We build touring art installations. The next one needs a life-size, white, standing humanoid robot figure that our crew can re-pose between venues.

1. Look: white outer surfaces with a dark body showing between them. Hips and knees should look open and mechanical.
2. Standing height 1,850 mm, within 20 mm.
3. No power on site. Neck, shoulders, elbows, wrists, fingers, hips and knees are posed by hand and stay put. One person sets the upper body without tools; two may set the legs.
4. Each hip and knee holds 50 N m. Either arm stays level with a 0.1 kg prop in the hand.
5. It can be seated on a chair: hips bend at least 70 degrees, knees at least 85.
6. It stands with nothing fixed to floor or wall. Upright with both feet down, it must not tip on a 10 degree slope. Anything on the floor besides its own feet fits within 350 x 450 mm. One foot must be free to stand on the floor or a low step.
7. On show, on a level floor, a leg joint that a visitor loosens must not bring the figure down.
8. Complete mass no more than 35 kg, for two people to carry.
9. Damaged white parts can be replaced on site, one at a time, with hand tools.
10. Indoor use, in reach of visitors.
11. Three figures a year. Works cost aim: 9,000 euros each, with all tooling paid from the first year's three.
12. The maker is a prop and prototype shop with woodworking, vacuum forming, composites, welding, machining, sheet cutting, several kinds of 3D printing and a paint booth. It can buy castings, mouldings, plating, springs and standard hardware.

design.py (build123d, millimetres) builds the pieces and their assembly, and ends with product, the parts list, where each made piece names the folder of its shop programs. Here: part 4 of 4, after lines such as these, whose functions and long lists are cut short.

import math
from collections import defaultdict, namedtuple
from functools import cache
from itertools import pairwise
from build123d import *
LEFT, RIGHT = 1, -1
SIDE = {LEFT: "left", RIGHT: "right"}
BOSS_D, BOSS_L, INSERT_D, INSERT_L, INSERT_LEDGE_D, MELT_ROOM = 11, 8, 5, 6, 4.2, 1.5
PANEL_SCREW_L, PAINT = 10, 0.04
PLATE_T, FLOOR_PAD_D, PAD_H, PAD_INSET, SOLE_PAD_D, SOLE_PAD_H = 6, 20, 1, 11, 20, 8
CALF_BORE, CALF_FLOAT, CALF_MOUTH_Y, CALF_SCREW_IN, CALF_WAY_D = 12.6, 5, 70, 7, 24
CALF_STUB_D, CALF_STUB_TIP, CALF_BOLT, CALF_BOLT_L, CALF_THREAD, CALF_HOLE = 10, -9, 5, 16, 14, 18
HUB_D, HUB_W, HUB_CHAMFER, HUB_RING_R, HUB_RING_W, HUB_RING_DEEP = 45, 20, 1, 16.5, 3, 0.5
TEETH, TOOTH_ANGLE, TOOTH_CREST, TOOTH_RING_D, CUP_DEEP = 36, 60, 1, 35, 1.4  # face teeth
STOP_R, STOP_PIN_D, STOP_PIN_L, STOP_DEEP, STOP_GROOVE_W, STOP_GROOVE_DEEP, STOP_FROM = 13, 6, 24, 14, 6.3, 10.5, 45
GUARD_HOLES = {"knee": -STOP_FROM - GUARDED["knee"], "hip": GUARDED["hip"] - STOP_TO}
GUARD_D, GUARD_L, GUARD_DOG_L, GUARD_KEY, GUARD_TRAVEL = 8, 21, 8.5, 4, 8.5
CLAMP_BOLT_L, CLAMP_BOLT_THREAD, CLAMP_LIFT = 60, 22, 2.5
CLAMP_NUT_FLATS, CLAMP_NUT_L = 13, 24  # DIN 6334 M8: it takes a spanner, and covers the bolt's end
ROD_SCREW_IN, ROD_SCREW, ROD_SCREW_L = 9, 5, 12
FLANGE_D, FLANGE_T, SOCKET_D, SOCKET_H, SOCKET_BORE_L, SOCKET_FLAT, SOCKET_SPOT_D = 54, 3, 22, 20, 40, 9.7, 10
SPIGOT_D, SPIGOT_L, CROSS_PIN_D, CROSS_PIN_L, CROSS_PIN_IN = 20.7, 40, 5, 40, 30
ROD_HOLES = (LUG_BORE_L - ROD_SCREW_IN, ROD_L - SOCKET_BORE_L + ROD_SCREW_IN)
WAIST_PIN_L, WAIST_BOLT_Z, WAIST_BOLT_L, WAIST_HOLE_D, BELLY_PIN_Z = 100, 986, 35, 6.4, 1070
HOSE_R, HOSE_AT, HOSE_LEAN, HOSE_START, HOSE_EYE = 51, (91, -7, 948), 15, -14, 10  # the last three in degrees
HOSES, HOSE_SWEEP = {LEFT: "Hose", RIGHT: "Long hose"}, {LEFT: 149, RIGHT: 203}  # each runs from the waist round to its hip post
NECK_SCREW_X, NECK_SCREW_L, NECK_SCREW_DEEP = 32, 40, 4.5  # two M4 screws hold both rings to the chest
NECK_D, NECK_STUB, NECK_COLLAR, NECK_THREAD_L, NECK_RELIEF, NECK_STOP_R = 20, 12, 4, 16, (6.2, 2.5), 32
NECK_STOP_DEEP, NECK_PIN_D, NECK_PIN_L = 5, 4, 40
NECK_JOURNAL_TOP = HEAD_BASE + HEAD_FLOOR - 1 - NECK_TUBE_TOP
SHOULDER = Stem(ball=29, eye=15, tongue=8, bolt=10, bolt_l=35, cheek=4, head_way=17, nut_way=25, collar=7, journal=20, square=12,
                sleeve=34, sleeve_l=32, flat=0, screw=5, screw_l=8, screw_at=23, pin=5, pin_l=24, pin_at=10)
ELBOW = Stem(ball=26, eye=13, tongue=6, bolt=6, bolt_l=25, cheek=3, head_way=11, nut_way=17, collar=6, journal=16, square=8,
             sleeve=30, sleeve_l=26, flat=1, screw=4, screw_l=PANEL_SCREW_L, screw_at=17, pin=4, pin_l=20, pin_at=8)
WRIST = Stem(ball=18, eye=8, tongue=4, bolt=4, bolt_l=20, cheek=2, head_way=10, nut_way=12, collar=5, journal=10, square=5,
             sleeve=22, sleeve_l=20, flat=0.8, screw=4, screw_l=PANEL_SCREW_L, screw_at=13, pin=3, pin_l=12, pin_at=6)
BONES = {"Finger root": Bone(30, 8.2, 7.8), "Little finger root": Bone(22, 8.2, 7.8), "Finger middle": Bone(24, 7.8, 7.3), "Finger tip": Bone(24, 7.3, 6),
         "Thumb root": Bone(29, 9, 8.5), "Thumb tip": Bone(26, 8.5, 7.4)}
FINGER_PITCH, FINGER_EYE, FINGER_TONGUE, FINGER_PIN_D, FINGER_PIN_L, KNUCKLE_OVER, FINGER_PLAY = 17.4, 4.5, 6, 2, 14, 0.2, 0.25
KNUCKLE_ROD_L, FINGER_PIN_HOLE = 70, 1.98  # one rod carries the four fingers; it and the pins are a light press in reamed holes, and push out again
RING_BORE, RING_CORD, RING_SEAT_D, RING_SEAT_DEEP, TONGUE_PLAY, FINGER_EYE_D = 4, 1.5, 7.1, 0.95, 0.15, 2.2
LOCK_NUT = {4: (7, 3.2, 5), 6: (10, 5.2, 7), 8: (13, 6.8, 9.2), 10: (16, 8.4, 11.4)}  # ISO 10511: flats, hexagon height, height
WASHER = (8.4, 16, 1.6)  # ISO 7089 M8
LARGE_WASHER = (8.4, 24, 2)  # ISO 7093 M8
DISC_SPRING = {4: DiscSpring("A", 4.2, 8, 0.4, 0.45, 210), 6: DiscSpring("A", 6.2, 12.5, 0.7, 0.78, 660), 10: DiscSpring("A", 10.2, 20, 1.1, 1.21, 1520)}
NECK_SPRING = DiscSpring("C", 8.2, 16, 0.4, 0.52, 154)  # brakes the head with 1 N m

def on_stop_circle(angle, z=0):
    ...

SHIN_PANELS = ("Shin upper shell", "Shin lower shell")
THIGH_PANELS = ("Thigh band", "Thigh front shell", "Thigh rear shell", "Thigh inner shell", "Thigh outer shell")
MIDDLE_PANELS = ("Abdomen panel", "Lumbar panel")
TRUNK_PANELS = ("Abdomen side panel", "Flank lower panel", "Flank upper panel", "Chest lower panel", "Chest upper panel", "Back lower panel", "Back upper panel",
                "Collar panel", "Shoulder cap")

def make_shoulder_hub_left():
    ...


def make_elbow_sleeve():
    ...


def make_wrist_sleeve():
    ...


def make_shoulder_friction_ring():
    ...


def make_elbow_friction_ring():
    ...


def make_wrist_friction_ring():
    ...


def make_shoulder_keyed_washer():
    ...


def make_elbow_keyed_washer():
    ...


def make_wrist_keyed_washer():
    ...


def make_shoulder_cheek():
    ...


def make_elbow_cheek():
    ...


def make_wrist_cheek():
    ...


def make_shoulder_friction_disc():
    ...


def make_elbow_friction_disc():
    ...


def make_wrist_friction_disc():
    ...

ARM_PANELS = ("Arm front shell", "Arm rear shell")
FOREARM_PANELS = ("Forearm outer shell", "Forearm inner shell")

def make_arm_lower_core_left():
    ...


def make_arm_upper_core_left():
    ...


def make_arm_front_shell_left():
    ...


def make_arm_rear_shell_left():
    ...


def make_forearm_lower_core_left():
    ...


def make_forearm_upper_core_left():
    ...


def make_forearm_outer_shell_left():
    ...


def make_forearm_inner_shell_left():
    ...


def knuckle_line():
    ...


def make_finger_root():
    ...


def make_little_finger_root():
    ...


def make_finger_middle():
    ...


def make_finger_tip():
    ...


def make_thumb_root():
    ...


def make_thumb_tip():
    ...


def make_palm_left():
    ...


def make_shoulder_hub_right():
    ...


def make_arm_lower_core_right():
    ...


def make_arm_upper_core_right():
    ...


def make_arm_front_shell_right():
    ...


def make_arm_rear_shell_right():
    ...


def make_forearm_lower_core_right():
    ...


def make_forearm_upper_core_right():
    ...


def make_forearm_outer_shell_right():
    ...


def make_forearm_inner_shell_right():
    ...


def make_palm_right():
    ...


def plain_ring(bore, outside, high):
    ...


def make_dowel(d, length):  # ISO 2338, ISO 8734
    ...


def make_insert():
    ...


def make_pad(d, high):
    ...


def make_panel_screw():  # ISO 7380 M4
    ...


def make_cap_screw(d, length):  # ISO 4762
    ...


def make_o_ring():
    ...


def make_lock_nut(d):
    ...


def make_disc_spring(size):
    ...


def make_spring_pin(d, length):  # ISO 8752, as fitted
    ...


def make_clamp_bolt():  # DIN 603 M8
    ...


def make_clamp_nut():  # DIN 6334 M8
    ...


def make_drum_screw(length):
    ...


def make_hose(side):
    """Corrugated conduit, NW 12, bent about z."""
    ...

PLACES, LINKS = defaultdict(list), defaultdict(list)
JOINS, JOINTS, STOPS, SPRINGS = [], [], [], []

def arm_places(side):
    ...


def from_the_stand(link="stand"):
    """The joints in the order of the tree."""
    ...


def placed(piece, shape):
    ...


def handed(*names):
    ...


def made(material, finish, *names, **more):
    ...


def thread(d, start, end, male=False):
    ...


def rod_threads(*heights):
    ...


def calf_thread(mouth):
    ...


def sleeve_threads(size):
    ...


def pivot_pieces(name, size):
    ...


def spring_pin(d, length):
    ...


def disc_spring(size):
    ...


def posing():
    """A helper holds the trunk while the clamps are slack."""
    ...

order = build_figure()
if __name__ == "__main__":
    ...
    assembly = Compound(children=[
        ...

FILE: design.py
        *placed("Shoulder hub left", make_shoulder_hub_left()),  # Shoulder hub left
        *placed("Shoulder hub right", make_shoulder_hub_right()),  # Shoulder hub right
        *placed("Elbow sleeve", make_elbow_sleeve()),  # Elbow sleeve
        *placed("Wrist sleeve", make_wrist_sleeve()),  # Wrist sleeve
        *placed("Shoulder friction disc", make_shoulder_friction_disc()),  # Shoulder friction disc
        *placed("Elbow friction disc", make_elbow_friction_disc()),  # Elbow friction disc
        *placed("Wrist friction disc", make_wrist_friction_disc()),  # Wrist friction disc
        *placed("Shoulder friction ring", make_shoulder_friction_ring()),  # Shoulder friction ring
        *placed("Elbow friction ring", make_elbow_friction_ring()),  # Elbow friction ring
        *placed("Wrist friction ring", make_wrist_friction_ring()),  # Wrist friction ring
        *placed("Shoulder keyed washer", make_shoulder_keyed_washer()),  # Shoulder keyed washer
        *placed("Elbow keyed washer", make_elbow_keyed_washer()),  # Elbow keyed washer
        *placed("Wrist keyed washer", make_wrist_keyed_washer()),  # Wrist keyed washer
        *placed("Shoulder cheek", make_shoulder_cheek()),  # Shoulder cheek
        *placed("Elbow cheek", make_elbow_cheek()),  # Elbow cheek
        *placed("Wrist cheek", make_wrist_cheek()),  # Wrist cheek
        *placed("Arm lower core left", make_arm_lower_core_left()),  # Arm lower core left
        *placed("Arm lower core right", make_arm_lower_core_right()),  # Arm lower core right
        *placed("Arm upper core left", make_arm_upper_core_left()),  # Arm upper core left
        *placed("Arm upper core right", make_arm_upper_core_right()),  # Arm upper core right
        *placed("Arm front shell left", make_arm_front_shell_left()),  # Arm front shell left
        *placed("Arm front shell right", make_arm_front_shell_right()),  # Arm front shell right
        *placed("Arm rear shell left", make_arm_rear_shell_left()),  # Arm rear shell left
        *placed("Arm rear shell right", make_arm_rear_shell_right()),  # Arm rear shell right
        *placed("Forearm lower core left", make_forearm_lower_core_left()),  # Forearm lower core left
        *placed("Forearm lower core right", make_forearm_lower_core_right()),  # Forearm lower core right
        *placed("Forearm upper core left", make_forearm_upper_core_left()),  # Forearm upper core left
        *placed("Forearm upper core right", make_forearm_upper_core_right()),  # Forearm upper core right
        *placed("Forearm outer shell left", make_forearm_outer_shell_left()),  # Forearm outer shell left
        *placed("Forearm outer shell right", make_forearm_outer_shell_right()),  # Forearm outer shell right
        *placed("Forearm inner shell left", make_forearm_inner_shell_left()),  # Forearm inner shell left
        *placed("Forearm inner shell right", make_forearm_inner_shell_right()),  # Forearm inner shell right
        *placed("Finger root", make_finger_root()),  # Finger root
        *placed("Little finger root", make_little_finger_root()),  # Little finger root
        *placed("Finger middle", make_finger_middle()),  # Finger middle
        *placed("Finger tip", make_finger_tip()),  # Finger tip
        *placed("Thumb root", make_thumb_root()),  # Thumb root
        *placed("Thumb tip", make_thumb_tip()),  # Thumb tip
        *placed("Palm left", make_palm_left()),  # Palm left
        *placed("Palm right", make_palm_right()),  # Palm right
        *placed("Panel screw", make_panel_screw()),  # Panel screw
        *placed("Insert", make_insert()),  # Insert
        *placed("Calf bolt", make_cap_screw(CALF_BOLT, CALF_BOLT_L)),  # Calf bolt
        *placed("Waist bolt", make_cap_screw(6, WAIST_BOLT_L)),  # Waist bolt
        *placed("Hub screw", make_cap_screw(SHOULDER.screw, SHOULDER.screw_l)),  # Hub screw
        *placed("Neck screw", make_cap_screw(4, NECK_SCREW_L)),  # Neck screw
        *placed("Floor pad", make_pad(FLOOR_PAD_D, PAD_H)),  # Floor pad
        *placed("Sole pad", make_pad(SOLE_PAD_D, SOLE_PAD_H)),  # Sole pad
        *placed("Stop pin", make_dowel(STOP_PIN_D, STOP_PIN_L)),  # Stop pin
        *placed("Neck pin", make_dowel(NECK_PIN_D, NECK_PIN_L)),  # Neck pin
        *placed("Neck spring", make_disc_spring(NECK_SPRING)),  # Neck spring
        *placed("Lock nut M8", make_lock_nut(8)),  # Lock nut M8
        *placed("Large washer M8", plain_ring(*LARGE_WASHER)),  # Large washer M8
        *placed("Bolt M10", make_cap_screw(10, SHOULDER.bolt_l)),  # Bolt M10
        *placed("Lock nut M10", make_lock_nut(10)),  # Lock nut M10
        *placed("Disc spring M10", make_disc_spring(DISC_SPRING[10])),  # Disc spring M10
        *placed("Spring pin 5", make_spring_pin(SHOULDER.pin, SHOULDER.pin_l)),  # Spring pin 5
        *placed("Bolt M6", make_cap_screw(6, ELBOW.bolt_l)),  # Bolt M6
        *placed("Lock nut M6", make_lock_nut(6)),  # Lock nut M6
        *placed("Disc spring M6", make_disc_spring(DISC_SPRING[6])),  # Disc spring M6
        *placed("Spring pin 4", make_spring_pin(ELBOW.pin, ELBOW.pin_l)),  # Spring pin 4
        *placed("Bolt M4", make_cap_screw(4, WRIST.bolt_l)),  # Bolt M4
        *placed("Lock nut M4", make_lock_nut(4)),  # Lock nut M4
        *placed("Disc spring M4", make_disc_spring(DISC_SPRING[4])),  # Disc spring M4
        *placed("Spring pin 3", make_spring_pin(WRIST.pin, WRIST.pin_l)),  # Spring pin 3
        *placed("Washer M8", plain_ring(*WASHER)),  # Washer M8
        *placed("Cross pin", make_spring_pin(CROSS_PIN_D, CROSS_PIN_L)),  # Cross pin
        *placed("Finger pin", make_dowel(FINGER_PIN_D, FINGER_PIN_L)),  # Finger pin
        *placed("Knuckle rod", make_dowel(FINGER_PIN_D, KNUCKLE_ROD_L)),  # Knuckle rod
        *placed("Finger brake ring", make_o_ring()),  # Finger brake ring
        *placed("Clamp bolt", make_clamp_bolt()),  # Clamp bolt
        *placed("Clamp nut", make_clamp_nut()),  # Clamp nut
        *placed("Rod screw", make_drum_screw(ROD_SCREW_L)),  # Rod screw
        *placed("Hose", make_hose(LEFT)),  # Hose
        *placed("Long hose", make_hose(RIGHT)),  # Long hose
    ])

    # The figure is unpowered: it has no supply, drives, sensors or cables.
    product = {
        "name": "Poseable humanoid display figure",
        "yearly": 3,
        "pieces": {
            **made("mild steel S235", "light grey paint", "Base plate"),
            **made("mild steel S235", "light grey paint", "Calf sleeve", threads=[calf_thread(SOCKET_BORE_L)]),
            **made("mild steel S235", "blackened steel", "Calf socket",
                   threads=[calf_thread(CALF_MOUTH_Y), thread(CALF_BOLT, (0, 0, CALF_STUB_TIP), (0, 0, CALF_STUB_TIP + CALF_THREAD))]),
            **made("structural steel S355", "black paint", "Hip sleeve", folder="rod_sleeve"),
            **made("mild steel S235", "black paint", "Sole plate", "Calf rod", "Shin tube", "Standing shin tube", "Thigh tube", "Waist pin", "Spine",
                   "Shoulder bar", "Shoulder socket", "Neck tube"),
            **made("structural steel S355", "black paint", "Hip bridge"),
            **made("mild steel S235", "black paint", "Neck spigot",
                   threads=[thread(8, (0, 0, NECK_JOURNAL_TOP + NECK_RELIEF[1]), (0, 0, NECK_JOURNAL_TOP + NECK_THREAD_L), male=True)]),
            **made("structural steel S355", "light grey paint", "Foot pin"),
            **made("alloy steel 42CrMo4", "chrome", "Leg rod", threads=rod_threads(*ROD_HOLES)),
            **made("steel C45", "chrome", "Leg socket"),
            **made("brass C360", "chrome", "Clamp half"),
            **made("brass C360", "chrome", "Guard half",
                   threads=[thread(GUARD_D, *(on_stop_circle(angle, z).position for z in (-CUP_DEEP, -HUB_W))) for angle in GUARD_HOLES.values()]),
            **made("alloy steel 42CrMo4", "blackened steel", "Guard screw", threads=[thread(GUARD_D, (0, 0, 0), (0, 0, GUARD_DOG_L - GUARD_L), male=True)]),
            **made("steel C45", "blackened steel", "Clamp bush"),
            **made("spring steel", "blackened steel", "Clamp spring"),
            **pivot_pieces("Shoulder", SHOULDER), **pivot_pieces("Elbow", ELBOW), **pivot_pieces("Wrist", WRIST),
            **made("brass C360", "brass", *handed("Shoulder hub"), threads=sleeve_threads(SHOULDER)),
            **made("brass C360", "brass", "Elbow sleeve", threads=sleeve_threads(ELBOW)),
            **made("brass C360", "brass", "Wrist sleeve", threads=sleeve_threads(WRIST)),
            **made("acetal (POM)", "black plastic", "Thrust washer"),
            **made("stainless steel 304", "polished stainless steel", "Neck sleeve"),
            **made("PETG", "black plastic", "Pelvis front core", "Pelvis rear core", "Belly core", *handed("Chest core")),
            **made("PETG", "white paint", "Pelvis front panel", "Pelvis rear panel", *MIDDLE_PANELS, "Neck ring", "Neck top ring", *handed("Abdomen side panel")),
            **made("resin", "black plastic", "Foot heel core", "Foot toe core", "Shin lower core", "Standing shin core", "Shin upper core",
                   "Head lower core", "Head upper core",
                   *handed("Thigh lower core", "Thigh upper core", "Arm lower core", "Arm upper core", "Forearm lower core", "Forearm upper core")),
            **made("resin", "white paint", *SHIN_PANELS, "Face mask", "Crown panel", "Ear disc",
                   *handed("Foot cover", *THIGH_PANELS, *ARM_PANELS, *FOREARM_PANELS, *TRUNK_PANELS[1:], "Skull panel", "Jaw panel")),
            **made("resin", "white plastic", *BONES, *handed("Palm")),
            "Panel screw": {"bought": f"ISO7380 M4x{PANEL_SCREW_L}", "finish": "blackened steel"},
            "Insert": {"bought": f"INSERT M4x{INSERT_L}"},
            "Calf bolt": {"bought": f"ISO4762 M{CALF_BOLT}x{CALF_BOLT_L}"},
            "Waist bolt": {"bought": f"ISO4762 M6x{WAIST_BOLT_L}"},
            "Hub screw": {"bought": f"ISO4762 M{SHOULDER.screw}x{SHOULDER.screw_l}"},
            "Neck screw": {"bought": f"ISO4762 M4x{NECK_SCREW_L}"},
            "Floor pad": {"bought": f"FOOT {FLOOR_PAD_D}x{PAD_H}"},
            "Sole pad": {"bought": f"FOOT {SOLE_PAD_D}x{SOLE_PAD_H}"},
            "Stop pin": {"bought": f"hardened dowel pin {STOP_PIN_D} m6 x {STOP_PIN_L}, steel, ISO 8734", "material": "hardened steel, 60 HRC",
                         "finish": "ground steel", "grams": 5.3},
            "Neck pin": {"bought": f"ISO2338 {NECK_PIN_D}x{NECK_PIN_L}"},
            "Finger pin": {"bought": f"ISO2338 {FINGER_PIN_D}x{FINGER_PIN_L}", "finish": "blackened steel"},
            "Knuckle rod": {"bought": f"ground shaft {FINGER_PIN_D} h6 x {KNUCKLE_ROD_L}, stainless steel", "material": "stainless steel", "finish": "stainless steel"},
            "Finger brake ring": {"bought": f"ORING {RING_BORE}x{RING_CORD}"},
            **{f"Bolt M{size.bolt}": {"bought": f"ISO4762 M{size.bolt}x{size.bolt_l}", "finish": "zinc steel"} for size in (SHOULDER, ELBOW, WRIST)},
            **{f"Lock nut M{d}": {"bought": f"ISO10511 M{d}"} for d in LOCK_NUT},
            "Washer M8": {"bought": "ISO7089 M8"},
            "Large washer M8": {"bought": "large washer ISO 7093 M8, 24 x 2, black", "material": "mild steel", "finish": "blackened steel"},
            **{f"Disc spring M{d}": disc_spring(size) for d, size in DISC_SPRING.items()},
            "Neck spring": disc_spring(NECK_SPRING),
            "Cross pin": spring_pin(CROSS_PIN_D, CROSS_PIN_L),
            **{f"Spring pin {size.pin}": spring_pin(size.pin, size.pin_l) for size in (SHOULDER, ELBOW, WRIST)},
            "Clamp bolt": {"bought": "carriage bolt M8 x 60, DIN 603, class 4.6, zinc plated", "material": "zinc steel", "finish": "zinc steel", "grams": 26,
                           "threads": [thread(8, (0, 0, -CLAMP_BOLT_L), (0, 0, CLAMP_BOLT_THREAD - CLAMP_BOLT_L), male=True)]},
            "Clamp nut": {"bought": "long hexagon nut M8 x 24, DIN 6334, zinc plated", "material": "zinc steel", "finish": "zinc steel", "grams": 21,
                          "threads": [thread(8, (0, 0, 0), (0, 0, CLAMP_NUT_L))]},
            "Rod screw": {"bought": "drum key tension screw M5 x 12, square 5.5, steel, chrome", "material": "mild steel", "finish": "chrome", "grams": 3.7,
                          "threads": [thread(ROD_SCREW, (0, 0, 0), (0, 0, -ROD_SCREW_L), male=True)]},
            **{name: {"bought": f"corrugated conduit hose NW 12, cut to {round(math.radians(HOSE_SWEEP[side]) * HOSE_R)} mm", "material": "PA6",
                      "finish": "black plastic", "flexible": True} for side, name in HOSES.items()},
        },
        "bodies": dict(LINKS),
        "joins": JOINS,
        "joints": from_the_stand(),
        "stops": STOPS,
        "springs": SPRINGS,
        "drives": [],
        # The hands hold nothing; the payload is a light prop laid into them
        "tools": [{"on": f"Palm {word}-1", "at": list((arm_places(side)[-1] * knuckle_line()).position), "payload_kg": 0.1} for side, word in SIDE.items()],
        "order": order,
        "show": posing(),
        "spec": {"size": [None, None, 1850], "grams": 26000,  # the mass is an estimate: 18 kg of figure and 8 kg of stand
                 "loads": [{"joint": f"{word} {joint}.turn", "newton_metres": 50} for word in SIDE.values() for joint in ("hip", "knee")]},
    }
